We run an upper-limb prosthetics training centre. Clinicians and new wearers need a low-cost myoelectric right hand with forearm, to try on and to show on a counter stand.

1. We need 50 a year.
2. Adult size: 180 to 230 mm from wrist to fingertip, at most 500 mm overall. The forearm must be no more than 85 mm thick, to go under a coat sleeve.
3. Four fingers that close separately, and a thumb that both swings across the palm and bends, all powered.
4. It must hold 0.5 kg shared by the four fingertips, with the drives drawing no current.
5. Any unloaded movement must go from end to end within 2.5 s.
6. Two forearm muscles control it. A helper must be able to open it without muscle signals.
7. It must fit a slender limb about 215 mm round and stay on without straps in light use. It must also accept the 20 mm webbing of a wearer's own elbow cuff.
8. A charge must last 8 hours of a wearer's day.
9. It charges from a 12 V medical adaptor (IEC 60601-1, two means of patient protection). Nothing may move while it charges.
10. Use is indoors and dry, but drips and sweat must not reach the electronics. The part against the skin must be washable.
11. The stand's foot must be no more than 100 mm across, with a nameplate giving at least 200 by 50 mm for lettering. Arm and stand together must weigh under 1.8 kg.
12. Our technicians have keys and screwdrivers, but no press. They must be able to swap a damaged finger, and to get at the internal wiring without tools.
13. The maker is a general precision firm with machining, sheet metal, casting, moulding, printing and electronics suppliers.

**Design reasoning**

**What half a kilogram asks of a finger**

The load is 0.5 kg over four fingertips, so each carries 1.23 N. The worst position is a straight finger, where the lever is longest. It must hold with no current, so the drive must lock itself. A lead screw does that. A plain geared motor would need a brake in every digit.

I take a miniature linear actuator with a 100:1 gearbox and 20 mm stroke. It gives 50 N stalled, holds 35 N unpowered and runs free at 10 mm/s. One actuator for all four fingers would be lighter, but the fingers must close separately. It would also have to hold four times the 23 N worked out below, which is 92 N. So each finger has its own actuator, and the thumb has two.

The forearm has about 142 mm between wrist and limb cup. The 44 mm battery and 72 mm board leave 26 mm, and an actuator is 42 mm long when closed. The actuators therefore go in the hand, one behind each knuckle and one across the heel of the palm for the thumb's swing. The last lies in the thumb's base. An actuator is 15 mm wide and sits between two plates 16 mm apart, so a finger module is 21 mm wide over its plates. That sets the knuckle pitch at 23.5 to 28.5 mm.

**Three joints from one rod**

Tendons would make slim fingers, but they only pull. A return spring would take its force out of the grip. I use rigid links, which push as well as pull. One crossed pair of links runs from the knuckle block to the middle segment, and a second from the first segment to the tip. One rod then curls all three joints.

The rod pushes a 10 mm crank. Through 85 degrees it goes from 47.9 to 61.4 mm between eyes, inside the actuator's 42 to 62 mm. A 12 mm crank from the same rear eye would need 62.7 mm and run out of stroke.

With the finger straight, the rod acts 7.2 mm from the knuckle. The middle joint turns 0.75 as fast as the knuckle, and the end joint 0.61 as fast as the middle one. The pad so moves 87 + 36 + 10 = 133 mm per radian, or 18.5 mm for each millimetre of rod. The payload asks 1.23 × 18.5 = 23 N of the rod, against 35 N held. The 12 N left over covers the finger's own weight and a mild jolt.

| Driven joint | Range | Shortest lever | Held unpowered | Free time |
|---|---|---|---|---|
| Knuckle | 85° | 7.2 mm | 0.25 N m | 1.4 s |
| Thumb knuckle | 60° | 9.0 mm | 0.31 N m | 1.2 s |
| Thumb swivel | 90° | 9.1 mm | 0.32 N m | 1.8 s |

**Thin metal inside, printed skin outside**

Each of a finger's first two segments is a 4 mm core between two 3.5 mm cheeks, pocketed so that 1.2 mm links run between them. Cores, cheeks and blocks are milled from 7075, because their eyes leave little metal round pins and bushes. Links are laser-cut 304 stainless. Steel pins run in bronze bushes; ball bearings would not fit these eyes. Three of a finger's four link pins are shouldered and their ends are peened flush, so the shoulders set the links' side play.

There are 19 different nylon pieces at 50 sets a year. Moulds make no sense for them, so they are sintered from PA12 powder. Nylon creeps under a screw head. Where a screw clamps metal through a finger shell or thumb cover, it therefore bears on a 1.2 mm bronze sleeve. The four long forearm panels are printed in PETG, standing on their wrist ends.

**The palm has a slot in the wrong place**

The hand's modules and covers are fixed to one flat 2.5 mm frame. The thumb swings about a 4 mm shaft along the palm, and its hub needs a slot in the frame just where the fingers' load passes to the wrist. The brief gives no rough-handling load, so I take a 50 N push on one straight fingertip. For the middle finger that is 50 N × 166 mm = 8.3 N m at the slot. About 47 mm of plate is left there, so the mean bending stress is near 170 MPa. Soft 5052 sheet yields at about 190 MPa, which leaves nothing for corners and holes. I use 7075, which yields at 503 MPa, and give the slot 4 mm corner radii. My estimate at the worst hole is 420 MPa, still to be tested.

The shaft's two bushes and both swivel stops are in one milled 7075 bracket. A push on the thumb then goes through metal into the frame, and the white mount over it is only a cover.

**Holding on to a limb**

A harness would hold the arm, but the brief wants none in light use. I choose a closed cup with a one-way valve. The arm weighs about 0.77 kg, and with 0.5 kg in the hand it pulls 12.5 N. Over a bore of about 65 mm, that is under 4 kPa of suction. The cup is 206 mm round at its neck, 4% under the limb, and flares toward a rounded brim. Two slots in the flare, outside the seal, take the webbing.

Two active electrodes sit in silicone boots in the cup's wall, sprung to follow the skin. Their leads run outside the cup, under snap-on rear shells.

**Power, leads and water**

The pack is 7.4 V, 1.2 Ah, or 8.9 Wh. At a mean draw of 1 W that is 8.9 hours, before losses. The converter takes about a tenth, which leaves 8.0 hours, less a reserve for opening the hand. The pack must grow to 1.5 Ah, for 7.4 × 1.5 × 0.9 = 10 Wh, and its room has to be worked out. On the same footprint and at the same density it stands 21 × 1.5 / 1.2 = 26 mm high, 5 mm more than now, and the socket's spigot leaves about 3 mm. Six stalled actuators take 6 × 0.55 = 3.3 A, within the 5 A of the 6 V converter. Each actuator has its own fuse and current shunt. When the current reaches the grip asked for, the pulses stop and the screw holds.

The charging socket is keyed to the medical adaptor, and the board switches off the drives and the electrodes' supply while it is plugged in. A button opens the hand. Switch, button, lamp and charging socket are sealed types on one gasket, and the tray under them has a closed floor.

Six three-wire leads pass through a slit grommet in the wrist plate. The thumb's lead bows to the swivel axis, where it only twists.

**Building and mending it**

Each finger is built as a module with its actuator and held by three screws from the palm side. The thumb is built on its bracket and slid in from the side. The hand bolts to the wrist plate, then tray, cup, covers and panels follow.

To swap a finger, the technician takes off the palm and back covers, undoes three screws, pulls one plug and draws the lead out past the wrist grommet. The index finger also needs the thumb mount off. The plugs lie behind a magnetic door over an 83 by 23 mm opening.

The hand's leads lie under the back cover. Screws from the palm side would hide under the palm cover and need a driver, so two of the back cover's posts end in split pegs that snap into the frame. The third only stands there, since a hole would weaken the plate beside the slot. A peg's leg is 11 mm long and takes 3 × 1700 × 2.4 × 0.3 / 11³ = 2.8 N to bend by its 0.3 mm barb. On 45° flanks the four legs hold about 11 N, friction aside, against a cover of 23 g. A fingertip under the edge over the knuckles lifts it off.

One M4 bolt holds the arm to its post. The index fingertip stands 303 mm above the counter, so 14.6 N of weight × 42 mm / 303 mm = 2.0 N sideways tips a loose stand, and it can fall on someone. Its foot must be screwed to the counter, at the cost of two holes there, to which the centre hasn't agreed yet. It has two countersunk holes for 5 × 30 mm wood screws, which go in the box, and is screwed down before the arm goes on. A 50 N push on the fingertip then pulls one screw with about 50 × 303 / 72 = 210 N.

**Check against the brief**

- Volume: met; no process here needs a larger run than 50 sets.
- Low cost: not shown. The parts have to be priced, and the brief sets no figure.
- Size: met. The hand is 208 mm, between 180 and 230; the whole is 448 mm of 500 with fingers straight, and the forearm 75.5 mm of 85 at its thickest.
- Separate powered fingers and two thumb movements: met.
- 0.5 kg unpowered: met, 23 N asked of each rod against 35 N.
- Time: met, 1.8 s of 2.5 s at the slowest joint.
- Muscle control: to be tested on wearers. Opening by button: to be tested with the controller.
- Fit and suction: to be tested. Webbing slots: met, 21 mm long.
- 8 hours: missed with 1.2 Ah. The larger pack's room has to be worked out, and the pack then tested, since it rests on the 1 W mean.
- Charging: the socket takes only the medical adaptor's plug; the lockout of the drives is to be tested. The adaptor is the wearer's only barrier to the mains.
- Drips, sweat and washing: to be tested. I claim no IP rating, and the hand's open links are for dry use. The magnetic door has no gasket in the model, so drips can creep past its edge to the board; it needs one before the test.
- Stand: met for size, with an 84 mm foot and a 242 by 56 mm plate, but loose it tips at a touch. Screwed down, its hold in the counter is to be tested.
- Mass: met at 1.49 kg by budget, or 1.51 kg with the larger pack, against 1.8 kg.
- Service: met for swapping a finger. Without tools, the board's plugs are reached through the door and the hand's leads under the back cover. For the leads of the switch, button, lamp and charging socket it is missed: they run behind the tray, which comes out only after five screws. The electrodes' leads are out of reach past the battery until four of those are out. Another way in has to be worked out. The hold of that cover's catches, 11 N by estimate, has to be tested.

Some weak spots stay open. A pinch holds only about 3 N, by estimate, far below a clinical hand. A knock on a fingertip can drive its actuator back. Under my 50 N push the long finger links rely on a lug at the middle joint that meets its stop after 0.15 mm, which needs a test. The cup suits only slender limbs; a bigger limb needs a new cup and rear shells. The stand's tab stays on the wrist when the arm is worn.

The model that follows doesn't have the larger pack yet. Five things hold up its release:

1. Screw the foot to a counter, then push a fingertip.
2. Fit the pack and time a day's use.
3. Shake the hand, and see that the back cover stays on.
4. Draw the door's gasket and the way to the leads behind the tray and past the battery.
5. Price the parts, and ask the centre about the cost, the counter holes, the weak pinch, the knocks and the tab.

design.py (build123d, millimetres) builds the pieces and their assembly, and ends with product, the parts list, where each made piece names the folder of its shop programs. Part 1 of 3:

FILE: design.py
"""Myoelectric right hand with forearm, on its display stand.

Arm frame: X from the wrist to the fingertips, Y toward the thumb, Z out of the back of the hand.
Finger and thumb pieces: x along the segment, y toward its back, z along its pins; the heads of through screws lie on the -z (near) side.
"""
import cmath
import functools
import math
from bisect import bisect
from collections import defaultdict
from itertools import accumulate

from build123d import *


# ---------------------------------------------------------------- fits and fasteners
PIN, BIG_PIN, SHAFT = 2, 3, 4
PRESS, LIGHT_PRESS = 0.02, 0.01         # interference of thin bronze bushes, and in ductile links and plates; of ground steel pins in thin 7075 eyes, which are shut in besides
RUN, LEAD = 0.03, 0.3                   # play in a reamed hole; lead-in of a seat
BUSH_D, BUSH_L, BUSH_BORE = 3, 3.8, 2.05        # over 0.03 of play on an m6 pin once it is pressed in
BARREL_D, BARREL_L = 5, 15.8
SWIVEL_BUSH_D, SWIVEL_BUSH_L, SWIVEL_FLANGE = 6, 3.4, (7.5, 0.6)
SPRING_PIN = 1.5
PITCH = {1.6: 0.35, 2: 0.4, 3: 0.5, 4: 0.7, 5: 0.8}
CLEAR = {2: 2.2, 3: 3.4, 4: 4.5, 5: 5.5}
PRINTED_M2, WIDE_M2, PILOT, INSERT_D = 2.4, 2.6, 1.8, 4     # holes in printed pieces: for an M2 screw, medium and coarse; a 2.2 tapping screw; an M3 insert
TAP_DEPTH = 4.2
SUNK = 2.24                             # head of an ISO 10642 screw, in diameters
BOND, SMALL_EDGE = 0.1, 0.15
LINK_PIN_HEAD, LINK_PIN_END, RIVET_HEAD = (3.4, 0.9), 1.5, 2.3           # a shouldered pin's ends slip into drilled eyes and are peened flush into their countersinks
SHORT_DOWEL = 5                         # one in each side of a block, for the plate there
# Shoulder screws by their shoulder's diameter: thread, its length, head diameter and height. The shoulder seats on the far ear, so none pinches its eye.
SHOULDER = {PIN: (1.6, 2, 4, 1.2), BIG_PIN: (2, 2.5, 4.5, 1.3)}
SLEEVE_D, SLEEVE_L, SLEEVE_HOLE = 3, 1.2, 3.2       # carries a screw's clamping force through a plastic cover or shell
OVERRUN = 2                             # degrees from a straight knuckle to its stop

# ---------------------------------------------------------------- linear actuator, PQ12 class: rear eye at the origin, rod along x
CASE_X, CASE_W, CASE_DEEP, TUBE_D = (3, 38.9), 15, 16.5, 10
CASE_ROUND, CASE_SEAM, CASE_SCREWS = 0.7, 0.3, [(6, -6), (36, -6), (12, -13.5)]        # its two halves are screwed together
ROD_W, ROD_L, EYE_W, EYE_D, CLOSED, STROKE = 6, 37, 4, 3.05, 42, 20
FORK_X, FORK_SLOT, FORK_W = (-3.6, 2.5), 4.4, 9.4       # forks and clevises that take an actuator's eyes
FORK_RELIEF = (1.7, -2.2)                               # below its ears a fork stands back, so that the case can swing
CLEVIS_PITCH, CLEVIS_R, LEVER_EYE = 7.8, 2.9, 2.9
HOLD_N, PEAK_N, FREE_SPEED = 35, 50, 10                 # at 100:1: unpowered, stalled, and in mm/s
CLEVIS_WEB = (ROD_W / 2 + 0.15, CLEVIS_PITCH - LEVER_EYE - 0.5)

# ---------------------------------------------------------------- fingers
FIRST, MIDDLE, TIP = 39, 26, 26.5
KNUCKLE_RANGE = 85
CORE, TIP_CORE, CHEEK, WEB, LINK, LINK_GAP = 4, 3.8, 3.5, 2, 1.2, 0.1
SIDE = CORE / 2 + CHEEK                 # outer face of a cheek
LINK_PIN_L = CORE + 2 * (LINK_GAP + LINK)
PALMAR, DORSAL, LUG, LINK_EYE = -6.8, 5.8, 2.3, 2.3
CHEEK_HUB, CRANK_EYE = 4.2, 3.2
STRAIGHT_STOP, BENT_STOP = LUG + 0.15, LUG + 0.3    # radii of the hollows that a lug meets just past the ends of its range
CRANK = (10, 132.5)                     # radius and angle about the joint, finger straight
LONG_ROOT, LONG_END = (6.3, -133), (6.1, 141)       # about the knuckle, about the middle joint
SHORT_ROOT, SHORT_END = (5, -122), (6.2, 142)       # about the middle joint, about the end joint
FIRST_SCREWS, MIDDLE_SCREW, TIP_SCREW = [(22, -4.7), (28.5, -4.7)], (10.3, -4.7), (11.5, 0)
MIDDLE_DOWEL = (9.3, 3.9)
SHELL, SHELL_TOP, SHELL_HEM, LUG_SWEEP = SLEEVE_L, 8.3, -7.2, 8.9
PIVOT_RECESS, PIVOT_HOLE = (3.6, 0.4), 1.5          # over each joint pin: the floor of the recess shuts it in
MIDDLE_HEEL = 7.3                       # where cheeks and caps start, clear of the joint behind them
CAP_ROWS = [(MIDDLE_HEEL, -7.1, 7.3, -7.8, 7.8, 2.4), (12, -7.3, 7.3, -8.2, 8.2, 2.4), (TIP - 0.4, -7.1, 7, -8, 8, 2.3)]
CAP_DOME, CAP_SEAT, CAP_PLAY = 11, -4.1, 0.15
STRIP_W, STRIP_T = 5, 3
FINGER_PAD, PAYLOAD_KG = (22, -7.5), 0.5            # where a tip bears on what it holds, and what the four hold together

# ---------------------------------------------------------------- finger carriers, in the finger's frame
CARRIER_IN, CARRIER_T, CARRIER_Y, CARRIER_END = 16, 2.5, (-9.5, 6), -58.7
BLOCK_X, BLOCK_TOP = (-14.8, -7), 3.7
BLOCK_SCREWS, TAIL_SCREW = [(-8.9, -0.9), (-12.9, -2.2)], (-55.2, -1.5)
BLOCK_FEET = [(-12.3, -5.5), (-12.3, 5.5)]      # x and z of the screws from the frame
BLOCK_DOWEL = (-8.9, -6.3)              # in line with the long link, whose root it sets to the knuckle
TAIL_EYE = (-54.6, 8.7)
CARRIER_SLOTS = [(-24.5, -16), (-49, -27.5)]
# knuckle x, y, fan angle, and how far the knuckle is bent as drawn
FINGERS = {"index": (101, 36.5, 2.5, 10), "middle": (116, 8.5, -0.5, 8.5), "ring": (110, -20, -3.5, 7.5), "little": (87.5, -43.5, -6.5, 10)}

# ---------------------------------------------------------------- thumb, in the arm frame
THUMB_Z, THUMB_KNUCKLE, THUMB_EYE = -20.3, (54.5, 80.3), (8.3, 49.9)
THUMB_FIRST, THUMB_TIP, THUMB_AIM, THUMB_END_BEND = 41, 32.5, 11.5, 32
THUMB_RANGE = (-36, 24)
THUMB_LEVER, THUMB_ROOT, THUMB_END = (12, 103.5), (10, -71.5), (9.6, 136)
THUMB_PLATE, THUMB_COVER, THUMB_SHELL, COVER_ROUND = 1.5, SLEEVE_L, 1.8, 0.4
THUMB_SCREWS, THUMB_SHELL_SCREW, THUMB_TIP_SCREWS = [(24, -4.7), (30.3, -4.7)], (16, 4.2), [(15.7, -3), (21.2, 1.7)]
THUMB_BLOCK_SCREWS, THUMB_WINDOW, THUMB_VENT, THUMB_CORE_WINDOW = [(46.3, 75.5), (51, 69.8)], (43, 71.2), (39.3, 50.4), (7.2, -2.4)
THUMB_TAIL_SCREW, THUMB_TAIL_DOWEL, THUMB_TAIL_L = (-0.1, -5.6), (-0.3, -9.4), 11.6        # about the actuator's rear eye
THUMB_OUTLINE = [(29.4, 26, 1), (39.4, 26, 1), (39.4, 44.2, 2), (44.3, 49.3, 2), (44.8, 61.3, 3), (54.8, 70.3, 3), (56, 75.4, 2), (62.4, 79.4, 4.5),
                 (56.2, 87.8, 5), (51.3, 85, 0.8), (49.6, 86.4, 1), (7, 47, 2), (10, 42.4, 2), (15, 40.6, 2), (22.5, 41, 2), (26.5, 44.3, 1.5), (29.4, 44.3, 1.2)]
THUMB_CAP_ROWS = [(0.5, -8.6, 7.9, -7.4, 7.4, 2.8), (12, -9, 7.9, -7.8, 7.8, 2.7), (THUMB_TIP, -9, 7.2, -7.6, 7.6, 2.4)]
SWIVEL_Y, SWIVEL_Z, SWIVEL_RANGE = 33.2, -16, 90
HUB_X, HUB_HALF, HUB_SCREW_PITCH = (29.4, 39.4), 7.2, (5, 9.2)
PLATE_INSET, PLATE_TOE = 0.2, 0.3                                        # the plates hide under their covers, but for the toe that meets the shut stop
SHAFT_X, ARCHES = (18.9, 49.4), [(23.8, 28.6, 7.5), (40.2, 45, 9)]       # an arch: from, to, radius
ARCH_ROUND, ARCH_BLEND = 0.8, 3
SHAFT_FLAT = (3.5, 0.5)                                                  # length and depth; a gripper clocks the cross holes by it
SWIVEL_X, SWIVEL_LEVER, SWIVEL_EYE = 21.2, (13, 38), (-25.2, 1)          # powered swivel: lever's radius and lag, actuator's eye
FORK_FEET = 2.7

# ---------------------------------------------------------------- palm and wrist
FRAME_Z, COVER_Z, PAD_WALL = (-12, -9.5), -13.5, 1.3
BRACKET_SLOT_R = 4                      # the fingers' load passes round the foot of the thumb bracket's slot, and the bracket follows it
FRAME_OUTLINE = [(5.2, 29.6, 4), (5.2, -27.5, 2), (11, -29, 2), (15.6, -35.5, 4), (20, -40.3, 8), (29, -46, 10), (79.7, -50.3, 1.5), (82.2, -28.8, 1.5), (92, -29.2, 3),
                 (102.9, -26.2, 1.5), (104.3, -4, 3), (109.3, 0.8, 2), (109.5, 22, 1.5), (94.9, 26.3, 1.5), (94, 46.7, 1.5), (42, 44.4, 1.5),
                 (42, 12.5, BRACKET_SLOT_R), (26.7, 12.5, BRACKET_SLOT_R), (26.7, 21.3, 3), (14.5, 21.3, 2), (14.5, 29.6, 3)]
FRAME_WINDOWS = [[(63, 28, 3), (83, 29, 3), (83, 40, 3), (63, 39, 3)], [(66, 1, 3), (97, 1, 3), (97, 16, 3), (66, 16, 3)], [(61, -24, 3), (91, -24, 3), (91, -8, 3), (61, -8, 3)],
                 [(39, -41, 3), (70, -44, 3), (70, -30, 3), (39, -29, 3)]]
COVER_OUTLINE = [(7, 8.6, 1), (7, 6, 3), (4.3, 0, 7), (7, -6, 3), (7, -20, 1), (5.6, -21.5, 1), (5.6, -27.8, 2), (9.6, -29.7, 2), (14.4, -36.3, 5), (19.2, -41.5, 9), (28.6, -47.5, 12), (79.8, -51.8, 1.5),
                 (82.3, -29, 1.5), (92, -29.6, 3), (103, -26.6, 1.5), (104.4, -4.2, 3), (109.5, 0.6, 2), (109.6, 22.6, 1.5), (95, 26.8, 1.5), (94.1, 48.2, 1.5), (51, 46.3, 1), (48.6, 11.4, 1)]
PADS = [(-17.3, [(71, 46, 2.5), (71.2, -1.7, 2), (103.6, -3.7, 2), (108.6, 1.2, 3), (108.8, 21.3, 2), (93.6, 25, 1), (93.2, 46.8, 2)]),
        (-17.3, [(70.6, -3.2, 2.5), (63.9, -49.4, 2), (78.9, -50.7, 2), (81, -27.9, 1), (92, -28.6, 3), (102.2, -25.8, 2), (103.4, -5.2, 2)]),
        (-17.3, [(51.6, 45.2, 2.5), (49.2, 10, 60), (48.9, -15, 60), (50, -48.2, 2.5), (62.3, -49.2, 2), (69.5, -3.5, 15), (69.3, 45.9, 2.5)]),
        (-17.3, [(8.6, 8, 2.5), (8.6, -15, 2), (46.8, -20.7, 2), (46.8, 10.6, 2.5)]),
        (-19.5, [(15.5, -17.6, 3), (12.3, -25, 4), (26, -44.6, 6), (31, -46.6, 8), (48.2, -47.9, 3), (47, -22.2, 3)])]
PAD_ROUND = 1.8
COVER_SCREWS, COVER_SEAT = [(92.3, 39.5), (78.6, -43.7)], -16
HEEL_SCREWS, HEEL_SEAT, HEEL_BOSS = [(9.5, -24), (9.5, 25)], -17.5, 3.9
LEDGE_SCREWS, LEDGE_RELIEF = [(12.6, y) for y in (-11, -4, 3)], (6.3, 1.9)        # ahead of the heel screws, with their heads under the heel pad
THUMB_FIELD = (-16.4, [(7.5, 9.6, 2.5), (47.6, 12.2, 2.5), (48.6, 27.5, 2.5), (43, 27.9, 2.5), (43, 39, 2.5), (7.5, 39, 2.5)])
MOUNT_TOP, MOUNT_SEAT, MOUNT_PLAY, TROUGH_Y, TROUGH_R = -13.8, -15.5, 0.2, 14.8, 3.5
MOUNT_SCREWS, MOUNT_TABS, MOUNT_BOSS = [(57, 22), (57, 40)], (9, 12.5), 3.2        # under the palm cover, each on a tab so long
BRACKET_Y, BRACKET_BACK, BRACKET_SCREWS_Y = (-9, 52), -2, (-5, 4)
RAIL_Y, RAIL_T, RAIL_Z, EAR_HALF, EAR_T = (12.8, 42), 1.5, -12.2, 4.5, 3.5        # the bracket's two sides, and the ears on them
OPEN_STOP, SHUT_STOP = (45, -8.9), (21.5, -7.8)                                   # y and z of the swivel's stops: a bar behind the thumb, a ledge in the trough
LEAD_NOTCH, LEAD_EYE, LEAD_EYE_X = (11, SWIVEL_Y, 1.8), (17.8, 7, 2.6), (29.4, 34)        # x, y, radius for the thumb's lead; y, z, radius for the fingers' leads
LEAD_EYE_SCREW, LEAD_EYE_FOOT = (sum(LEAD_EYE_X) / 2, 10), 2
BACK_POSTS = [(42, -14), (54, 2), (78, 22.2)]
BACK_CATCHES = BACK_POSTS[1:]           # these end in split pegs that snap into the frame; a hole under the first would weaken the plate beside the bracket's slot
CATCH_HOLE, CATCH_NECK, CATCH_BARB, CATCH_TIP, CATCH_SLIT = 4, 3.7, 4.6, 3.2, (0.8, 8.5)         # diameters; the slit's width and its reach up the post
BACK_ROWS = [(5.3, -28.4, 28.4, -30, 20.5, (3, 8), 5), (14, -36, 34, -30, 21, (3.4, 8), 5), (21, -42, 39, -30, 21, (3.8, 8), 5), (30, -47.4, 43.2, -30, 20.6, (4, 8), 5),
             (46, -49.3, 44.6, -30, 19.4, (4.2, 8), 5), (80, -53.2, 46.1, -30, 18, (4.4, 8), 5), (107, -56.3, 47.3, -30, 17.6, (4.4, 8), 5)]
BACK_WALL, BACK_PANEL_T = 1.5, 1.2
BACK_OUTLINE = [(0, -60, 0), (75.2, -60, 0), (78.7, -29.5, 2), (98, -30, 2), (99.6, -6, 2), (104.6, -2, 2), (104.8, 19.1, 2), (90.6, 19.3, 2), (89.3, 55, 0), (0, 55, 0)]
BACK_PANEL_OUTLINE = [(11, -20, 6), (31, -38, 14), (72, -42.5, 5), (75, -24, 4), (94, -23, 5), (100, 13, 6), (86, 15, 4), (85, 37, 5), (33, 35, 14), (11, 22, 6)]
WRIST_X, TAB_X, WRIST_HALF, WRIST_FLAT, TAB_END, TAB_T = (-1, 5), 13, (28.5, 20), 17, -49.5, 10
TAB_BOLT, TAB_PAD = (6, -43.5), -35
LEDGE_X, LEDGE_Y, LEDGE_TOP = 15.8, 6.5, -1.5
FOREARM_SCREWS = [(19 * math.cos(a), 19 * math.sin(a)) for a in (math.radians(45 + 90 * k) for k in range(4))]        # on a 38 circle
WRIST_COUNTERBORE, PEGS, PEG_D = (6, 3.2), [(0, -15), (0, 15)], 4
CABLE_HOLE, CABLE_HOLE_D, GROMMET_SHOULDER = (15, 2.6), 14, 12.5
GROMMET_D, GROMMET_T, GROMMET_WINDOW = 15, 5, (15.1, 19.3, 1.1, 7.4)

# ---------------------------------------------------------------- forearm: x, half width, and depth to the palm side and to the back, over the panels
# The back swells toward the elbow, to take the wearer's limb
GIRTH = [(-246, 35.6, 29, 46), (-226, 37, 29.5, 46), (-207, 37.3, 29.5, 45), (-178, 36.6, 28.5, 41), (-120, 33.7, 26, 30), (-60, 30.5, 23.5, 24.5), (-1, 28.2, 22, 22)]
THIN_X, THINNER = -207, 0.9             # behind this the shells are so much thinner, to the cup's gain
PANEL, CORE_WALL, GAP = 2.1, 1.6, 5
SKIN = PANEL + BOND                     # depth of the black core under the outside
FLANGE_X, BULKHEAD_X, PANEL_START, CORE_END, SPIGOT_X = -3.5, -7, -4, -150, -105.5
COLLAR, SPIGOT_PLAY, SPIGOT_WALL = 3, 0.15, 2                                     # the core's wall round the socket's spigot
LONG_PANEL_END, LONG_PANEL_HALF, CENTRE_GAP, PANEL_CORNER = -117.5, 15.5, 5.6, 1.5
REAR_NOSE, REAR_NOSE_SIZE, REAR_SEAM, REAR_GAP, NOTCH = -153, (52, 38.5), 0.6, 7, (-155.5, 21.5)
MOUTH_X, MOUTH_Z, MOUTH_R, MOUTH_SKEW = -227, 6, 66, 4.5                          # the brim is scooped on the flanks, which leaves two wings
# The cup, by how deep it lies under the outside: x, on the flanks, on the palm side, on the back. It seals at its neck, 206 round for a limb of 215, and flares from there
# to the brim, so that the limb bears on a broad band and not on the edge. A prosthetist fits the rear rows of GIRTH to the wearer's scan, and cup and shells follow
CUP_ROWS = [(-246, 2.8, 2.6, 2.6), (-237, 2.8, 2.9, 3.3), (-226, 2.9, 4.3, 4.4), (-218, 4.1, 4.6, 4.5), (-209, 4.7, 4.6, 4.5), (-178, 4.6, 4.7, 5.5)]
CUP_DOME, ROOM_X, RIM_ROUND, SHELL_ROUND = 29, -162, 1.3, 0.7
SHELL_BEAD_X, SHELL_BEAD_Z, BARB = (-220, -202), (2, 4), 0.6                      # a bead inside each edge of a rear shell snaps into a groove in the socket
VALVE_AT, VALVE_D, VALVE_FLANGE, VALVE_SEAT = (-172, -13, 1), 8, 12, -0.8         # x, y and side, as for all that lies on the forearm
STRAP_SLOTS, STRAP_SLOT = [(-221, -19, 1), (-221, 19, 1)], (2.4, 21)              # in the flare, outside the seal: for the 20 mm webbing of a wearer's own elbow cuff
DOOR_X, DOOR_HALF, DOOR_SWING = (-98, -15), 11.5, 1.4
TONGUE_REACH, TONGUE_HALF, TONGUE_Z = 2.4, 5, (-4.1, -2.5)
MAGNETS, MAGNET_D, MAGNET_FACE = [(-9.7, -7, -1), (-9.7, 7, -1)], 8, -0.25
SOCKET_SCREWS, SOCKET_SEAT = [(-111, -6.5, -1), (-111, 6.5, -1), (-138, -14, 1), (-138, 14, 1)], -0.3
INSERT_SEAT, INSERT_BOSS = -COLLAR - 2 * SPIGOT_PLAY, (4, 8.5)                    # the boss's radius and depth
TRAY_X, TRAY_Z, TRAY_HALF, TRAY_SCREW = (-145.7, -22), (2, 4), 23, (-18.5, -5)
BOARD_X, BOARD_SIZE, BOARD_LIFT, BOARD_HOLES = -59, (72, 42, 1.6), 2.5, (65, 34)
BATTERY_X, BATTERY_TOP, BATTERY, CRADLE = -122, -9, (44, 32, 21), 1.5
STRAP_Y, STRAP_POST, STRAP_T, FOAM, SQUEEZED = 20, 5, 1.5, 2, 1.4
CONTROLS_X, CONTROLS_HALF, CONTROLS_Z, CONTROLS_T = (-100, -32), 10, 22, 1.6
ROCKER_X, ROCKER_CUTOUT, BUTTON_X, JACK_X, LAMP_X, PANEL_HOLE = -59.5, (19.2, 12.9), -77.5, -90.8, -41.5, 8.2
GASKET_T, GASKET_SQUEEZED = 1, 0.8
ELECTRODE_X, ELECTRODE, ELECTRODE_FACE = -198, (24, 16, 4), -8                    # levels count from the socket's outside
ELECTRODE_GROOVE, CUP_FLAT, SEAL_LEDGE = (0.8, -6.6, -5.2), -5.4, -4.1            # the groove's depth and levels; the socket's lip lies between flat and ledge
SEAL_T, SEAL_FOLD, SEAL_WINDOW, SEAL_FLANGE = 0.7, 1.3, 4.2, 0.8                  # wall, mean radius of the fold, gap from electrode to lip, reach and thickness of the flanges
SEAL_SQUEEZE = 0.15
GROOVE_X, GROOVE, PLUG_WAY = -174, (24, 2.6, 2.4), (9, 10.4, 6)                   # for an electrode's lead, and its plug's way into the forearm
# keyed sockets on the board: x and y from its middle, contacts
SOCKETS = {"little": (27, 6, 3), "ring": (19.5, 6, 3), "middle": (12, 6, 3), "thumb": (27, -6, 3), "index": (19.5, -6, 3), "swivel": (12, -6, 3), "charger": (4.5, -2.4, 6),
           "battery": (-31.5, 4, 5), "switch": (-24, 5.5, 4), "button": (-31.5, -8.5, 2), "flexor": (-24, -7, 3), "extensor": (-16.5, -7, 3)}
CONTACT_PITCH, SOCKET_W, SOCKET_H, PLUG_TOP = 2.5, 5.8, 7, 9.8

# ---------------------------------------------------------------- stand
TILT, BOLT_HEIGHT = 20.5, 159
FOOT_D, FOOT_H, FOOT_EDGES, FOOT_RECESS = 84, 12, (0.5, 1.5), (10, 5.5)           # chamfer below, radius above; recess for the screw's head
FOOT_FIXING = [(-30, 0), (30, 0)]       # for 5 x 30 countersunk wood screws into the counter, which go in the box
POST, POST_TOP, POST_THREAD, SLOT, SLOT_LIP, SLOT_WIDE, SLOT_DEEP = 20, 164, 16, 6.2, 1.8, 11, 6.1
NAMEPLATE, NAMEPLATE_LEAN, NAMEPLATE_AT = (242, 56, 3), 13, (-16.9, 45)           # middle of its back face: y, z
WEDGE_Z, WEDGE_BOLT, WEDGE_SEAT = (21, 60), 32, 5


# ================================================================ geometry helpers
def polar(r, degrees):
    return cmath.rect(r, math.radians(degrees))


def xy(point):
    return point.real, point.imag


def angle(point):
    return math.degrees(cmath.phase(point))


def meet(p, r, q, s):
    """The point r from p and s from q, left of the line from p to q."""
    d = abs(q - p)
    along = (r * r - s * s + d * d) / (2 * d)
    return p + (q - p) / d * complex(along, math.sqrt(r * r - along * along))


def link_length(segment, root, end):
    return abs(segment + polar(*end) - polar(*root))


def coupled(segment, root, end, bend):
    """How far a crossed link bends the far joint of a segment when its near joint is bent."""
    return end[1] - angle(meet(polar(root[0], root[1] + bend), link_length(segment, root, end), segment, end[0]) - segment)


def band(*wheels, z=0):
    """The face inside a belt laid anticlockwise round wheels (x, y, r); a negative r is a hollow, 0 a sharp corner."""
    wheels = [(complex(x, y), r) for x, y, r in wheels]
    runs = []
    for (p, r), (q, s) in zip(wheels, wheels[1:] + wheels[:1]):
        right = cmath.rect(1, cmath.phase(q - p) - math.asin((s - r) / abs(q - p))) * -1j
        runs.append((p + r * right, q + s * right))
    edges, at = [], lambda p: Vector(p.real, p.imag, z)
    for (centre, r), (before, start), (end, after) in zip(wheels, runs[-1:] + runs, runs):
        if abs(end - start) > 1e-6:
            edges.append(Edge.make_tangent_arc(at(start), Vector(*xy(start - before)), at(end)))
        edges.append(Edge.make_line(at(end), at(after)))
    return Face(Wire(edges))


def outline(corners, inset=0, z=0):
    """A polygon with round corners (x, y, r), anticlockwise, drawn in by inset."""
    points, wheels = [complex(x, y) for x, y, _ in corners], []
    for before, here, after, (*_, r) in zip(points[-1:] + points, points, points[1:] + points[:1], corners):
        come, go = (here - before) / abs(here - before), (after - here) / abs(after - here)
        turn = cmath.phase(go / come)
        r = math.copysign(max(r - math.copysign(1, turn) * inset, 0.3) if r else 0, turn)
        wheels.append((*xy(here + (come + go) / abs(come + go) * 1j * (r + inset) / math.cos(turn / 2)), r))
    return band(*wheels, z=z)


def rectangle(x0, x1, y0, y1, r=0, z=0):
    return outline([(x0, y0, r), (x1, y0, r), (x1, y1, r), (x0, y1, r)], z=z)


def block(x0, x1, y0, y1, z0, z1):
    return Solid.make_box(x1 - x0, y1 - y0, z1 - z0, Plane((x0, y0, z0)))


def drill(plane, points, d, depth=None):
    """Holes into a plane: through all, or flat-bottomed to a depth."""
    for point in points:
        start = plane.from_local_coords((*point, 0 if depth else 200))
        add(Solid.make_cylinder(d / 2, depth or 400, Plane(start, z_dir=-plane.z_dir)), mode=Mode.SUBTRACT)


def tap(plane, points, size, depth):
    """Blind threads, with the core hole running on past them."""
    drill(plane, points, size, depth)
    drill(plane, points, size - PITCH[size], depth + 1.75 * PITCH[size])


def seat(points, d, z, side=-1):
    """Reamed through along z, with a lead-in on the face at z that looks to that side."""
    drill(Plane.XY, points, d)
    for x, y in points:
        add(Solid.make_cone(d / 2 + LEAD, d / 2, LEAD, Plane((x, y, z), z_dir=(0, 0, -side))), mode=Mode.SUBTRACT)


def sink(plane, points, size, d=None):
    """Through holes for countersunk screws."""
    drill(plane, points, d or CLEAR[size])
    for point in points:
        add(Solid.make_cone(SUNK * size / 2, size / 2, (SUNK - 1) * size / 2, Plane(plane.from_local_coords((*point, 0)), z_dir=-plane.z_dir)), mode=Mode.SUBTRACT)


def under(z):
    """The plane at z that faces -z; its x is x and its y is -y."""
    return Plane((0, 0, z), x_dir=(1, 0, 0), z_dir=(0, 0, -1))


def flipped(points):
    return [(x, -y) for x, y in points]


def section(x, y0, y1, z0, z1, n, mid):
    """The outline across X at x: y0 to y1 wide at height mid, z0 to z1 high. n: 2 an ellipse, 3 full, 6 nearly square; (above, below)."""
    y, half, edges = (y0 + y1) / 2, (y1 - y0) / 2, []
    for high, power in zip((z1 - mid, z0 - mid), n):
        turns = [k * math.pi / 400 for k in range(401)]
        rise = [abs(math.sin(t)) ** (2 / power) if 0 < k < 400 else 0 for k, t in enumerate(turns)]
        fine = [complex(y + half * math.copysign(abs(math.cos(t)) ** (2 / power), math.cos(t)), mid + high * r) for t, r in zip(turns, rise)]
        run = [0, *accumulate(abs(b - a) for a, b in zip(fine, fine[1:]))]
        spots = [(bisect(run, s := run[-1] * k / 12) - 1, s) for k in range(1, 12)]
        points = [fine[0], *(fine[i] + (fine[i + 1] - fine[i]) * ((s - run[i]) / (run[i + 1] - run[i])) for i, s in spots), fine[-1]]
        ways = [Vector(0, 0, math.copysign(run[-1] / 12, way * high)) for way in (1, -1)]
        edges.append(Edge.make_spline([Vector(x, *xy(p)) for p in points], ways, parameters=list(range(13)), scale=False))
    return Wire(edges)


def even(rows, count):
    """Rows at even steps, on curves that pass through the given ones and never overshoot them."""
    flat = [(*r[:5], *(r[5] if isinstance(r[5], tuple) else (r[5], r[5])), r[6]) for r in rows]
    steps = [math.hypot(b[0] - a[0], max(abs(v - u) for u, v in zip(a[1:5], b[1:5]))) for a, b in zip(flat, flat[1:])]
    rates = [[(v - u) / h for u, v in zip(a, b)] for a, b, h in zip(flat, flat[1:], steps)]
    slopes = [rates[0], *([2 * p * q / (p + q) if p * q > 0 else 0 for p, q in zip(a, b)] for a, b in zip(rates, rates[1:])), rates[-1]]
    out = []
    for i in range(count):
        s, k = i * sum(steps) / (count - 1), 0
        while k < len(steps) - 1 and s > steps[k]:
            s, k = s - steps[k], k + 1
        t, h = s / steps[k], steps[k]
        r = [(1 + 2 * t) * (1 - t) ** 2 * a + t * (1 - t) ** 2 * h * p + t * t * (3 - 2 * t) * b + t * t * (t - 1) * h * q for a, b, p, q in zip(flat[k], flat[k + 1], slopes[k], slopes[k + 1])]
        out.append((*r[:5], (r[5], r[6]), r[7]))
    return out


def body(rows, wall=0.0, dome=0, count=20):
    """A smooth solid along X through rows (x, y0, y1, z0, z1, n, mid), drawn in by wall; dome closes its last end over that depth."""
    rows = [(*r[:6], r[6] if len(r) > 6 else (r[3] + r[4]) / 2) for r in rows]
    near = [(rows[max(k - 1, 0)], rows[min(k + 1, len(rows) - 1)]) for k in range(len(rows))]
    rows = [(r[0], *(r[i] + wall * math.hypot(1, (b[i] - a[i]) / (b[0] - a[0])) * (1 if i % 2 else -1) for i in range(1, 5)), *r[5:]) for r, (a, b) in zip(rows, near)]
    if dome:
        x, y0, y1, z0, z1, n, mid = rows.pop()
        y = (y0 + y1) / 2
        rows += [(x - wall - (dome - wall) * (1 - math.sqrt(1 - f * f)), y + (y0 - y) * f, y + (y1 - y) * f, mid + (z0 - mid) * f, mid + (z1 - mid) * f, n, mid)
                 for f in (1, 0.99, 0.97, 0.93, 0.87, 0.8, 0.7, 0.6, 0.5, 0.4, 0.3, 0.2, 0.12)]
    return Solid.make_loft([section(*r) for r in even(rows, count)])


def oval(x, half, palm, rear, grow=0.0):
    return x, -half - grow, half + grow, -palm - grow, rear + grow, 2, 0


@functools.cache
def forearm(depth):
    """The forearm's outside, drawn in by depth."""
    return body([oval(*row, THINNER * (depth > 0 and row[0] <= THIN_X)) for row in GIRTH], depth, count=28)


@functools.cache
def cup(depth):
    """The hollow for the wearer's limb, drawn in by depth."""
    *rows, (start, *last) = [oval(x, *(size - wall for size, wall in zip(girth(x, 0), walls))) for x, *walls in CUP_ROWS]
    return body([*rows, (start + CUP_DOME, *last)], depth, CUP_DOME, 32)


@functools.cache
def back(depth):
    """The back of the hand, drawn in by depth."""
    return body(BACK_ROWS, depth)


def girth(x, depth):
    """The forearm's half width and its two depths at x, drawn in by depth."""
    before, after = next(pair for pair in zip(GIRTH, GIRTH[1:]) if x <= pair[1][0])
    return [u + (v - u) * (x - before[0]) / (after[0] - before[0]) - depth for u, v in zip(before[1:], after[1:])]


@functools.cache
def on_core(x, y, side):
    """The plane that touches the black core on the palm side (-1) or the back (1); its x runs toward the wrist and its z outward."""
    spot, normal = max(forearm(SKIN).find_intersection_points(Axis((x, y, 0), (0, 0, 1))), key=lambda hit: side * hit[0].Z)
    normal *= math.copysign(1, side * normal.Z)
    return Plane(spot, x_dir=Vector(1, 0, 0) - normal * normal.X, z_dir=normal)


# ================================================================ pivots, worked out from the sizes
P_CRANK, P_LONG_ROOT, P_LONG_END = polar(*CRANK), polar(*LONG_ROOT), polar(*LONG_END)
P_SHORT_ROOT, P_SHORT_END = polar(*SHORT_ROOT), polar(*SHORT_END)
LONG_LINK, SHORT_LINK = link_length(FIRST, LONG_ROOT, LONG_END), link_length(MIDDLE, SHORT_ROOT, SHORT_END)
MIDDLE_RANGE = coupled(FIRST, LONG_ROOT, LONG_END, KNUCKLE_RANGE)
END_RANGE = coupled(MIDDLE, SHORT_ROOT, SHORT_END, MIDDLE_RANGE)

P_KNUCKLE = complex(*THUMB_KNUCKLE)
P_THUMB_ROOT = P_KNUCKLE + polar(*THUMB_ROOT)
P_THUMB_LEVER = P_KNUCKLE + polar(THUMB_LEVER[0], THUMB_LEVER[1] + THUMB_AIM)
P_THUMB_JOINT = P_KNUCKLE + polar(THUMB_FIRST, THUMB_AIM)
P_THUMB_END = P_THUMB_JOINT + polar(THUMB_END[0], THUMB_END[1] + THUMB_AIM - THUMB_END_BEND)
THUMB_LINK = abs(P_THUMB_END - P_THUMB_ROOT)
THUMB_PUSH = angle(P_THUMB_LEVER - complex(*THUMB_EYE))
THUMB_TAIL_HOLES = [xy(complex(*THUMB_EYE) + complex(*p) * polar(1, THUMB_PUSH)) for p in (THUMB_TAIL_SCREW, THUMB_TAIL_DOWEL)]
HUB_MIDDLE = sum(HUB_X) / 2
BRACKET_SCREWS = [(HUB_MIDDLE, y) for y in BRACKET_SCREWS_Y]
HUB_SCREWS = [(HUB_MIDDLE + i * HUB_SCREW_PITCH[0] / 2, SWIVEL_Y + j * HUB_SCREW_PITCH[1] / 2) for i in (-1, 1) for j in (-1, 1)]
SHAFT_PINS = [(HUB_MIDDLE, 0), (SWIVEL_X, SWIVEL_LEVER[1])]
THUMB_SIDE_SCREWS = HUB_SCREWS + THUMB_BLOCK_SCREWS + THUMB_TAIL_HOLES[:1]
P_SWIVEL_PIN = complex(SWIVEL_Y, SWIVEL_Z) + polar(SWIVEL_LEVER[0], 90 + SWIVEL_LEVER[1])      # y and z in the arm frame
SWIVEL_FORK_L = SWIVEL_EYE[1] - FRAME_Z[1]
FORK_MIDDLE = (FORK_X[0] + FORK_RELIEF[0]) / 2
SWIVEL_FEET = [(SWIVEL_X + side * FORK_FEET, SWIVEL_EYE[0] + FORK_MIDDLE) for side in (-1, 1)]
CARRIER_FEET = [xy(complex(x, y) + complex(along, -across) * polar(1, fan)) for x, y, fan, _ in FINGERS.values() for along, across in [*BLOCK_FEET, (TAIL_SCREW[0], 0)]]
BOARD_SCREWS = [(i * BOARD_HOLES[0] / 2, j * BOARD_HOLES[1] / 2) for i in (-1, 1) for j in (-1, 1)]
BOARD_Z = TRAY_Z[0] - BOARD_LIFT
STRAP_SCREWS = [(BATTERY_X, side * STRAP_Y) for side in (-1, 1)]


# ================================================================ turned pieces
def pin(d, length, edge, head=None, bore=None, nose=0.0):
    """A pin or bush about its middle; a head or flange (diameter, height) lies toward -z, and a nose stands out at the other end."""
    with BuildPart() as part:
        with Locations((0, 0, nose / 2)):
            Cylinder(d / 2, length + nose)
        if head:
            with Locations((0, 0, -length / 2)):
                Cylinder(head[0] / 2, head[1], align=(Align.CENTER, Align.CENTER, Align.MAX))
        ends = part.edges().filter_by(GeomType.CIRCLE).sort_by(Axis.Z)
        chamfer(ends[-1], edge)
        chamfer(ends[0], head[1] / 2 if head else edge)
        if bore:
            Hole(bore / 2)
    return part.part


def make_bush():
    return pin(BUSH_D + PRESS, BUSH_L, SMALL_EDGE, bore=BUSH_BORE)


def make_knuckle_barrel():
    return pin(BARREL_D + PRESS, BARREL_L, LEAD, bore=BIG_PIN + RUN)


def make_swivel_bush():
    return pin(SWIVEL_BUSH_D + PRESS, SWIVEL_BUSH_L, LEAD, SWIVEL_FLANGE, SHAFT + RUN)


def make_screw_sleeve():
    return pin(SLEEVE_D, SLEEVE_L, SMALL_EDGE / 2, bore=CLEAR[2])


def rivet_head(x, z, side):
    """Flush with the face at z that looks to that side."""
    return Solid.make_cone(RIVET_HEAD / 2, LINK_PIN_END / 2, (RIVET_HEAD - LINK_PIN_END) / 2, Plane((x, 0, z), z_dir=(0, 0, -side)))


def make_link_pin():
    """A shoulder rivet, as set: its heads hold the links on its two shoulders, which set their side play."""
    with BuildPart() as part:
        Cylinder(PIN / 2, LINK_PIN_L - 2 * LINK)
        Cylinder(LINK_PIN_END / 2, LINK_PIN_L)
        add([rivet_head(0, side * LINK_PIN_L / 2, side) for side in (-1, 1)])
    return part.part


def make_headed_link_pin():
    return pin(PIN, LINK_PIN_L, LEAD, LINK_PIN_HEAD, nose=LEAD)


def make_swivel_shaft():
    with BuildPart() as part:
        Cylinder(SHAFT / 2, SHAFT_X[1] - SHAFT_X[0], align=(Align.CENTER, Align.CENTER, Align.MIN))
        chamfer(part.edges().filter_by(GeomType.CIRCLE), LEAD)
        for x, turn in SHAFT_PINS:
            drill(Plane.YZ.rotated((0, 0, turn)), [(0, x - SHAFT_X[0])], SPRING_PIN)
        add(block(-SHAFT, SHAFT, SHAFT / 2 - SHAFT_FLAT[1], SHAFT, SHAFT_X[1] - SHAFT_X[0] - SHAFT_FLAT[0], 50), mode=Mode.SUBTRACT)
    return part.part


# ================================================================ finger
def make_first_core():
    with BuildPart() as part:
        extrude(band((0, 0, 3.6), (*xy(P_LONG_ROOT * polar(1, KNUCKLE_RANGE)), -BENT_STOP), (10.8, PALMAR + 1, 1), (FIRST - 8, PALMAR + 3, 3), (*xy(FIRST + P_SHORT_ROOT), LUG),
                     (*xy(FIRST + P_LONG_END), -STRAIGHT_STOP), (FIRST - 9.8, DORSAL - 2, 2), (9, DORSAL - 3, 3)), CORE / 2, both=True)
        seat([(0, 0)], BARREL_D, -CORE / 2)
        seat([xy(FIRST + P_SHORT_ROOT)], BUSH_D, -CORE / 2)
        drill(Plane.XY, FIRST_SCREWS, CLEAR[2])
    return part.part


def cheek(web, lands, side, screws, seats, pivots=(), tapped=()):
    """A side plate whose lands leave room for a link. side -1: near, with clearance holes; 1: far, tapped. Pins (seats: point, thickness there) and shoulder screws (pivots: point, diameter) come from the near side."""
    with BuildPart() as part:
        extrude(web.moved(Pos(0, 0, side * SIDE)), WEB, dir=(0, 0, -side))
        for land in lands:
            extrude((land & web).faces()[0].moved(Pos(0, 0, side * SIDE)), CHEEK, dir=(0, 0, -side))
        drill(Plane.XY, screws, 2 if side > 0 else CLEAR[2])
        drill(Plane.XY, tapped, 2)
        for point, thick in seats:
            seat([point], PIN - LIGHT_PRESS, SIDE - thick if side > 0 else -SIDE)
        for point, d in pivots:
            drill(Plane.XY, [point], SHOULDER[d][0]) if side > 0 else seat([point], d + RUN, -SIDE)
    return part.part


def first_cheek(side):
    web = band((0, 0, CHEEK_HUB), (10.8, PALMAR + 1, 1), (FIRST - 7.7, PALMAR + 1, 1), (*xy(FIRST + P_SHORT_ROOT), -2.1), (FIRST, 0, 2.8), (FIRST - 6, DORSAL - 4, 4),
               (5, DORSAL + 6, -6), (*xy(P_CRANK), CRANK_EYE))
    lands = [outline([(16, -9, 0), (FIRST - 5.5, -9, 0), (FIRST - 5.5, -2.7, 0), (20.5, -2.7, 2), (16, -4.6, 0.8)]), outline([(7, 3.6, 0.8), (20, 3.6, 2), (23, 8, 0), (7, 8, 0)])]
    with BuildPart() as part:
        add(cheek(web, lands, side, FIRST_SCREWS, [((FIRST, 0), WEB)], [(xy(P_CRANK), BIG_PIN)]))
        seat([(0, 0)], BARREL_D, side * (SIDE - WEB), -side)
    return part.part


def make_first_cheek_near():
    return first_cheek(-1)


def make_first_cheek_far():
    return first_cheek(1)


def make_middle_core():
    with BuildPart() as part:
        extrude(band((0, 0, LUG), (*xy(P_SHORT_ROOT * polar(1, MIDDLE_RANGE)), -BENT_STOP), (MIDDLE_HEEL + 0.8, PALMAR + 0.8, 0.8), (11.8, PALMAR + 0.8, 0.8), (13.5, DORSAL - 2, 2),
                     (*xy(P_LONG_END), LUG)), CORE / 2, both=True)
        seat([(0, 0), xy(P_LONG_END)], BUSH_D, -CORE / 2)
        drill(Plane.XY, [MIDDLE_SCREW], CLEAR[2])
        seat([MIDDLE_DOWEL], PIN - LIGHT_PRESS, -CORE / 2)
    return part.part


def middle_cheek(side):
    web = band((MIDDLE_HEEL + 0.8, PALMAR + 0.8, 0.8), (MIDDLE - 0.4, PALMAR + 3.4, 3.4), (MIDDLE, 0, 3.2), (MIDDLE - 6, DORSAL - 4, 4), (MIDDLE_HEEL + 0.8, DORSAL - 0.8, 0.8))
    lands = [outline([(6, -9, 0), (32, -9, 0), (32, 2.6, 0), (MIDDLE, 2.6, 4), (10, -2.7, 4), (6, -4.9, 0)]), outline([(6, 0.9, 0), (13, 3.2, 0.8), (13, 8, 0), (6, 8, 0)])]
    return cheek(web, lands, side, [MIDDLE_SCREW], [((MIDDLE, 0), CHEEK), (MIDDLE_DOWEL, CHEEK)])


def make_middle_cheek_near():
    return middle_cheek(-1)


def make_middle_cheek_far():
    return middle_cheek(1)


def tip_outline(grow=0.0):
    return band((-5.6, -2.7, 1.7 + grow), (17.5, 0, 2.5 + grow), (*xy(P_SHORT_END), LUG + grow))


def make_tip_core():
    with BuildPart() as part:
        extrude(tip_outline(), TIP_CORE / 2, both=True)
        seat([(0, 0), xy(P_SHORT_END)], BUSH_D, -TIP_CORE / 2)
        drill(Plane.XY, [TIP_SCREW], 2)
    return part.part


def link(length, eyes, *wheels, side=-1):
    """eyes: the holes at root and end, reamed for a headed pin, or countersunk on that side for the end of a shouldered one."""
    with BuildPart() as part:
        extrude(band(*wheels), LINK)
        for x, d in zip((0, length), eyes):
            drill(Plane.XY, [(x, 0)], d)
            if d == LINK_PIN_END:
                add(rivet_head(x, LINK * (side > 0), side), mode=Mode.SUBTRACT)
    return part.part


def straight_link(length, eyes, waist):
    return link(length, eyes, (0, 0, LINK_EYE), (5, -waist - 4, -4), (length - 5, -waist - 4, -4), (length, 0, LINK_EYE), (length - 5, waist + 4, -4), (5, waist + 4, -4))


def long_link(side):
    """Cranked past the knuckle barrel."""
    return link(LONG_LINK, (LINK_PIN_END, LINK_PIN_END), (0, 0, LINK_EYE), (6, 3.4, 6), (20, -21.5, -20), (LONG_LINK - 5, -5.5, -4), (LONG_LINK, 0, LINK_EYE), (LONG_LINK - 5, 5.5, -4),
                (18, -8.5, 10), (5.3, 3.5, -3), side=side)


def make_long_link():
    return long_link(-1)


def make_long_link_far():
    return long_link(1)


def make_short_link():
    return straight_link(SHORT_LINK, (PIN - PRESS, LINK_PIN_END), 1.4)


def shell(side_outline, screws, pivot):
    """A channel over the back of a segment; its near wall lies on the cheek, and the screws clamp the metal through sleeves in it."""
    with BuildPart() as part:
        extrude(Plane.ZY * outline([(-SIDE - SHELL, -9, 0), (SIDE + SHELL + 0.2, -9, 0), (SIDE + SHELL + 0.2, SHELL_TOP, 2.8), (-SIDE - SHELL, SHELL_TOP, 2.8)]), 50, both=True)
        extrude(Plane.ZY * outline([(-SIDE, -10, 0), (SIDE + 0.2, -10, 0), (SIDE + 0.2, SHELL_TOP - SHELL, 1.1), (-SIDE, SHELL_TOP - SHELL, 1.1)]), 50, both=True, mode=Mode.SUBTRACT)
        extrude(side_outline, 10, both=True, mode=Mode.INTERSECT)
        drill(Plane.XY.offset(LINK_PIN_L / 2 + 0.3), [pivot], 2 * LUG_SWEEP, LINK_PIN_L + 0.6)
        drill(Plane.XY, screws, PRINTED_M2)
        drill(Plane.XY, screws, SLEEVE_HOLE, SIDE + SHELL)
        drill(Plane.XY, [pivot], PIVOT_HOLE)
        drill(Plane.XY.offset(SIDE + SHELL + 0.2), [pivot], *PIVOT_RECESS)
        drill(under(-SIDE - SHELL), flipped([pivot]), *PIVOT_RECESS)
    return part.part


def make_first_shell():
    return shell(band((10, SHELL_HEM + 0.6, 0.6), (FIRST - 7.8, SHELL_HEM + 2, 2), (FIRST, 0, 4.6), (FIRST - 8.5, SHELL_TOP + 1, 0), (7.5, SHELL_TOP + 1, 0), (8.6, 2, 2)), FIRST_SCREWS, (FIRST, 0))


def make_middle_shell():
    return shell(band((MIDDLE_HEEL + 0.9, SHELL_HEM + 0.8, 0.8), (MIDDLE - 1, SHELL_HEM + 4.9, 4), (MIDDLE, 0, 5), (MIDDLE - 7.5, SHELL_TOP + 1, 0), (0.5, SHELL_TOP + 1, 0), (1.3, 5.9, 0.8), (0, 0, -5)),
                 [MIDDLE_SCREW], (MIDDLE, 0))


def strip_outline(grow=0.0):
    """The grip strip runs under the tip and up round its end."""
    low, start = CAP_ROWS[1][1] - 0.4, MIDDLE_HEEL - 5 * grow
    return outline([(start, low - grow, 0), (TIP - 4.4 + grow, low - grow, 11), (TIP + 0.5 + grow, -0.6, 6), (TIP - 1.3 + grow, 4.4 + grow, 0), (TIP - 1.3 - STRIP_T - grow, 3.3 + grow, 0),
                    (TIP + 0.3 - STRIP_T - grow, -0.2, 3), (TIP - 6 - grow, low + STRIP_T + grow, 8), (start, low + STRIP_T + grow, 0)])


def make_grip_strip():
    with BuildPart() as part:
        extrude(strip_outline(), STRIP_W / 2, both=True)
    return part.part


def cap_holes(screws):
    """The near wall lies on the core, and the screws draw it there."""
    drill(Plane.XY, screws, PRINTED_M2)
    drill(under(-12), flipped(screws), 4.3, 12 + CAP_SEAT)


def make_tip_cap():
    with BuildPart() as part:
        add(body(CAP_ROWS, dome=CAP_DOME))
        extrude(tip_outline(CAP_PLAY).moved(Pos(0, 0, -TIP_CORE / 2)), TIP_CORE + 2 * CAP_PLAY, mode=Mode.SUBTRACT)
        extrude(strip_outline(BOND), STRIP_W / 2 + BOND, both=True, mode=Mode.SUBTRACT)
        cap_holes([TIP_SCREW])
    return part.part


# ================================================================ finger carrier
def make_carrier_plate():
    low, high = CARRIER_Y
    with BuildPart() as part:
        extrude(band((CARRIER_END + 2, low + 2, 2), (-4.5, low + 4, 4), (0.5, 0.8, 5), (-4, high - 4, 4), (CARRIER_END + 2, high - 2, 2)), CARRIER_T)
        for start, end in CARRIER_SLOTS:
            extrude(band((start + 2.3, -0.5, 2.3), (end - 2.3, -0.5, 2.3)), CARRIER_T, mode=Mode.SUBTRACT)
        seat([(0, 0)], BIG_PIN - PRESS, 0)
        seat([BLOCK_DOWEL], PIN + RUN, 0)
        drill(Plane.XY, [*BLOCK_SCREWS, TAIL_SCREW], CLEAR[2])
    return part.part

def tap_both_sides(points):
    tap(Plane.XY.offset(CARRIER_IN / 2), points, 2, TAP_DEPTH)
    tap(under(-CARRIER_IN / 2), flipped(points), 2, TAP_DEPTH)


def dowel_seat(point):
    """For a short dowel from each side."""
    for side in (-1, 1):
        seat([point], PIN - LIGHT_PRESS, side * CARRIER_IN / 2, side)


def make_knuckle_block():
    """Its bevel is the stop on which the cranks of a straight finger bear."""
    r = 0.5
    rear, front, low, top = BLOCK_X[0] + r, BLOCK_X[1] - r, CARRIER_Y[0] + r, BLOCK_TOP - r
    facing = polar(1, CRANK[1] + OVERRUN + math.degrees(math.acos((CHEEK_HUB - CRANK_EYE) / CRANK[0])))
    bevel = [(front, (CHEEK_HUB + r - facing.real * front) / facing.imag, r), ((CHEEK_HUB + r - facing.imag * top) / facing.real, top, r)]
    with BuildPart() as part:
        extrude(band((rear, low, r), (front, low, r), *bevel, (rear, top, r)), CARRIER_IN / 2, both=True)
        extrude(band((front, low, r), (*xy(P_LONG_ROOT), LUG), bevel[0]), CORE / 2, both=True)
        seat([xy(P_LONG_ROOT)], BUSH_D, -CORE / 2)
        dowel_seat(BLOCK_DOWEL)
        tap_both_sides(BLOCK_SCREWS)
        tap(Plane.XZ.offset(-CARRIER_Y[0]), BLOCK_FEET, 2, TAP_DEPTH)
    return part.part


def ears(points):
    """For a shoulder screw: the near ear is reamed, the far one tapped."""
    drill(Plane.XY, points, SHOULDER[BIG_PIN][0])
    drill(under(-FORK_W / 2), flipped(points), BIG_PIN + RUN, FORK_W / 2)
    for x, y in points:
        add(Solid.make_cone((BIG_PIN + RUN) / 2 + LEAD, (BIG_PIN + RUN) / 2, LEAD, Plane((x, y, -FORK_W / 2))), mode=Mode.SUBTRACT)


def fork(length, width, shoulder):
    """Two ears for an actuator's rear eye, which lies at the origin, on a foot that reaches length toward -y."""
    slot, ear = FORK_SLOT / 2, FORK_W / 2
    half = [(width / 2, -length, 0.5), (width / 2, -shoulder, 0.5), (ear, -shoulder, 1.6)] if width > FORK_W else [(ear, -length, 0.5)]
    half += [(ear, 3, 0.5), (slot, 3, 0.5), (slot, -4.6, 1.6)]
    with BuildPart() as part:
        extrude(Plane.ZY.offset(-FORK_X[1]) * outline(half + [(-z, y, r) for z, y, r in half[::-1]]), FORK_X[1] - FORK_X[0])
        add(block(FORK_RELIEF[0], FORK_X[1], -length, FORK_RELIEF[1], -width, width), mode=Mode.SUBTRACT)
        ears([(0, 0)])
    return part.part


def make_tail_block():
    length = TAIL_EYE[1] - CARRIER_Y[0]
    with BuildPart() as part:
        add(fork(length, CARRIER_IN, 6.5))
        tap_both_sides([(TAIL_SCREW[0] - TAIL_EYE[0], TAIL_SCREW[1] - TAIL_EYE[1])])
        tap(Plane.XZ.offset(length), [(TAIL_SCREW[0] - TAIL_EYE[0], 0)], 2, TAP_DEPTH)
    return part.part


# ================================================================ thumb
def make_thumb_core():
    """Bent, its hollow stops on the block's lug; straight, its far end stops the tip's lug."""
    lug = polar(THUMB_ROOT[0], THUMB_ROOT[1] - THUMB_AIM + THUMB_RANGE[1])
    with BuildPart() as part:
        extrude(band((0, 0, 4), (*xy(lug), -BENT_STOP), (8.9, -6.3, 1), (32, PALMAR + 1, 1), (31, 3.4, 2), (9, 12.6, -5), (*xy(polar(*THUMB_LEVER)), LEVER_EYE), (-2.4, 7.1, -1.6)), CORE / 2, both=True)
        seat([(0, 0)], BARREL_D, -CORE / 2)
        seat([xy(polar(*THUMB_LEVER))], BIG_PIN + RUN, -CORE / 2)
        drill(Plane.XY, [*THUMB_SCREWS, THUMB_SHELL_SCREW], CLEAR[2])
        drill(Plane.XY, [THUMB_CORE_WINDOW], 3.8)
    return part.part


def thumb_cheek(side):
    web = band((12.8, PALMAR + 1, 1), (32, PALMAR + 1, 1), (36, -6.5, -2.5), (THUMB_FIRST, 0, 3.6), (33, 9.7, -5.6), (26, 2.6, 3.6), (12.8, 5.6, 1))
    lands = [outline([(21, -9, 0), (35, -9, 0), (35, -0.6, 0), (30, -1.2, 3), (21, -3.9, 0.8)]), outline([(10, 0.3, 0), (19.5, 2.9, 1), (19.5, 9, 0), (10, 9, 0)])]
    return cheek(web, lands, side, THUMB_SCREWS, [], [((THUMB_FIRST, 0), PIN)], [THUMB_SHELL_SCREW])


def make_thumb_cheek_near():
    return thumb_cheek(-1)


def make_thumb_cheek_far():
    return thumb_cheek(1)


def thumb_shell(side):
    """A side cover with a lip over the back of its cheek."""
    shape = band((10.8, -6.6, 0.8), (31, -6.3, 0.8), (35.4, -7, -2.4), (THUMB_FIRST, 0, 5.8), (4.6, 7.6, 0.8), (4.2, 5.2, 0.8), (9.6, -3.2, -1))
    with BuildPart() as part:
        extrude(shape.moved(Pos(0, 0, side * SIDE)), THUMB_SHELL, dir=(0, 0, side))
        fillet(part.faces().sort_by(Axis.Z)[-1 if side > 0 else 0].edges(), 0.7)
        extrude(outline([(7, 7.1, 0), (25, 6.5, 0), (25, 7.6, 0), (7, 8.2, 0)], z=side * SIDE).moved(Pos(0, -0.05)) & shape.moved(Pos(0, 0, side * SIDE)), CHEEK - 0.6, dir=(0, 0, -side))
        for x, y in THUMB_SCREWS:
            extrude(band((x, y, 2.2), (x, y - 5, 2.2)), 10, both=True, mode=Mode.SUBTRACT)
        drill(Plane.XY, [THUMB_SHELL_SCREW], PRINTED_M2)
        drill(Plane.XY, [(THUMB_FIRST, 0)], 6.2)
    return part.part


def make_thumb_shell_near():
    return thumb_shell(-1)


def make_thumb_shell_far():
    return thumb_shell(1)


def thumb_tip_outline(grow=0.0):
    return band((0, -2.6, 3.4 + grow), (17, -3, 2.6 + grow), (22, 1.4, 2.6 + grow), (*xy(polar(*THUMB_END)), LUG + grow), (-6.2, 0.8, -2 + grow))


def make_thumb_tip_core():
    with BuildPart() as part:
        extrude(thumb_tip_outline(), CORE / 2, both=True)
        seat([(0, 0), xy(polar(*THUMB_END))], BUSH_D, -CORE / 2)
        drill(Plane.XY, THUMB_TIP_SCREWS, 2)
    return part.part


def make_thumb_cap():
    with BuildPart() as part:
        add(body(THUMB_CAP_ROWS, dome=10))
        extrude(band((0, 0, 6.3), (-5, 0, 6.3), (-5, -12, 0), (6.6, -12, 0)), 10, both=True, mode=Mode.SUBTRACT)
        extrude(thumb_tip_outline(CAP_PLAY).moved(Pos(0, 0, -CORE / 2)), CORE + 2 * CAP_PLAY, mode=Mode.SUBTRACT)
        add(block(-1, 7.5, 0, 10, -CORE / 2, CORE / 2 + 2 * CAP_PLAY), mode=Mode.SUBTRACT)
        cap_holes(THUMB_TIP_SCREWS)
    return part.part


def make_thumb_link():
    return straight_link(THUMB_LINK, (PIN - PRESS, PIN - PRESS), 1.7)


def thumb_plate(side):
    with BuildPart() as part:
        extrude(outline(THUMB_OUTLINE, PLATE_INSET), THUMB_PLATE)
        extrude(rectangle(HUB_X[0] + PLATE_INSET, HUB_X[1] - PLATE_INSET, SWIVEL_Y - HUB_HALF - PLATE_TOE, SWIVEL_Y, 0.8), THUMB_PLATE)
        drill(Plane.XY, [THUMB_KNUCKLE], SHOULDER[BIG_PIN][0]) if side > 0 else seat([THUMB_KNUCKLE], BIG_PIN + RUN, 0)
        drill(Plane.XY, THUMB_SIDE_SCREWS, CLEAR[2])
        seat(THUMB_TAIL_HOLES[1:], PIN + RUN, THUMB_PLATE * (side < 0), -side)
        drill(Plane.XY, [THUMB_WINDOW], 3.5)
    return part.part


def make_thumb_plate_near():
    return thumb_plate(-1)


def make_thumb_plate_far():
    return thumb_plate(1)


def make_thumb_cover():
    with BuildPart() as part:
        extrude(outline(THUMB_OUTLINE), THUMB_COVER)
        fillet(part.edges().filter_by(Plane.XY), COVER_ROUND)
        drill(Plane.XY, THUMB_SIDE_SCREWS, SLEEVE_HOLE)
        drill(Plane.XY, [THUMB_KNUCKLE, THUMB_WINDOW], 5.8)
        drill(Plane.XY, [THUMB_VENT], 1.6)
    return part.part


def make_thumb_block():
    upper, lower = THUMB_BLOCK_SCREWS
    with BuildPart() as part:
        extrude(band((*upper, 2.2), (*lower, 2.2)), CARRIER_IN / 2, both=True)
        extrude(band((*upper, 2.2), (*lower, 2.2), (*xy(P_THUMB_ROOT), LUG)), CORE / 2, both=True)
        seat([xy(P_THUMB_ROOT)], BUSH_D, -CORE / 2)
        tap_both_sides(THUMB_BLOCK_SCREWS)
    return part.part


def make_thumb_tail():
    with BuildPart() as part:
        add(fork(THUMB_TAIL_L, CARRIER_IN, 3.4))
        tap_both_sides([THUMB_TAIL_SCREW])
        dowel_seat(THUMB_TAIL_DOWEL)
    return part.part


def make_thumb_hub():
    with BuildPart() as part:
        extrude(rectangle(*HUB_X, SWIVEL_Y - HUB_HALF, SWIVEL_Y + HUB_HALF, 1), CARRIER_IN / 2, both=True)
        tap_both_sides(HUB_SCREWS)
        drill(Plane.YZ, [(SWIVEL_Y, SWIVEL_Z - THUMB_Z)], SHAFT + RUN)
        add(Solid.make_cone((SHAFT + RUN) / 2 + LEAD, (SHAFT + RUN) / 2, LEAD, Plane((HUB_X[1], SWIVEL_Y, SWIVEL_Z - THUMB_Z), z_dir=(-1, 0, 0))), mode=Mode.SUBTRACT)
        drill(Plane.XZ, [(HUB_MIDDLE, SWIVEL_Z - THUMB_Z)], SPRING_PIN)
    return part.part
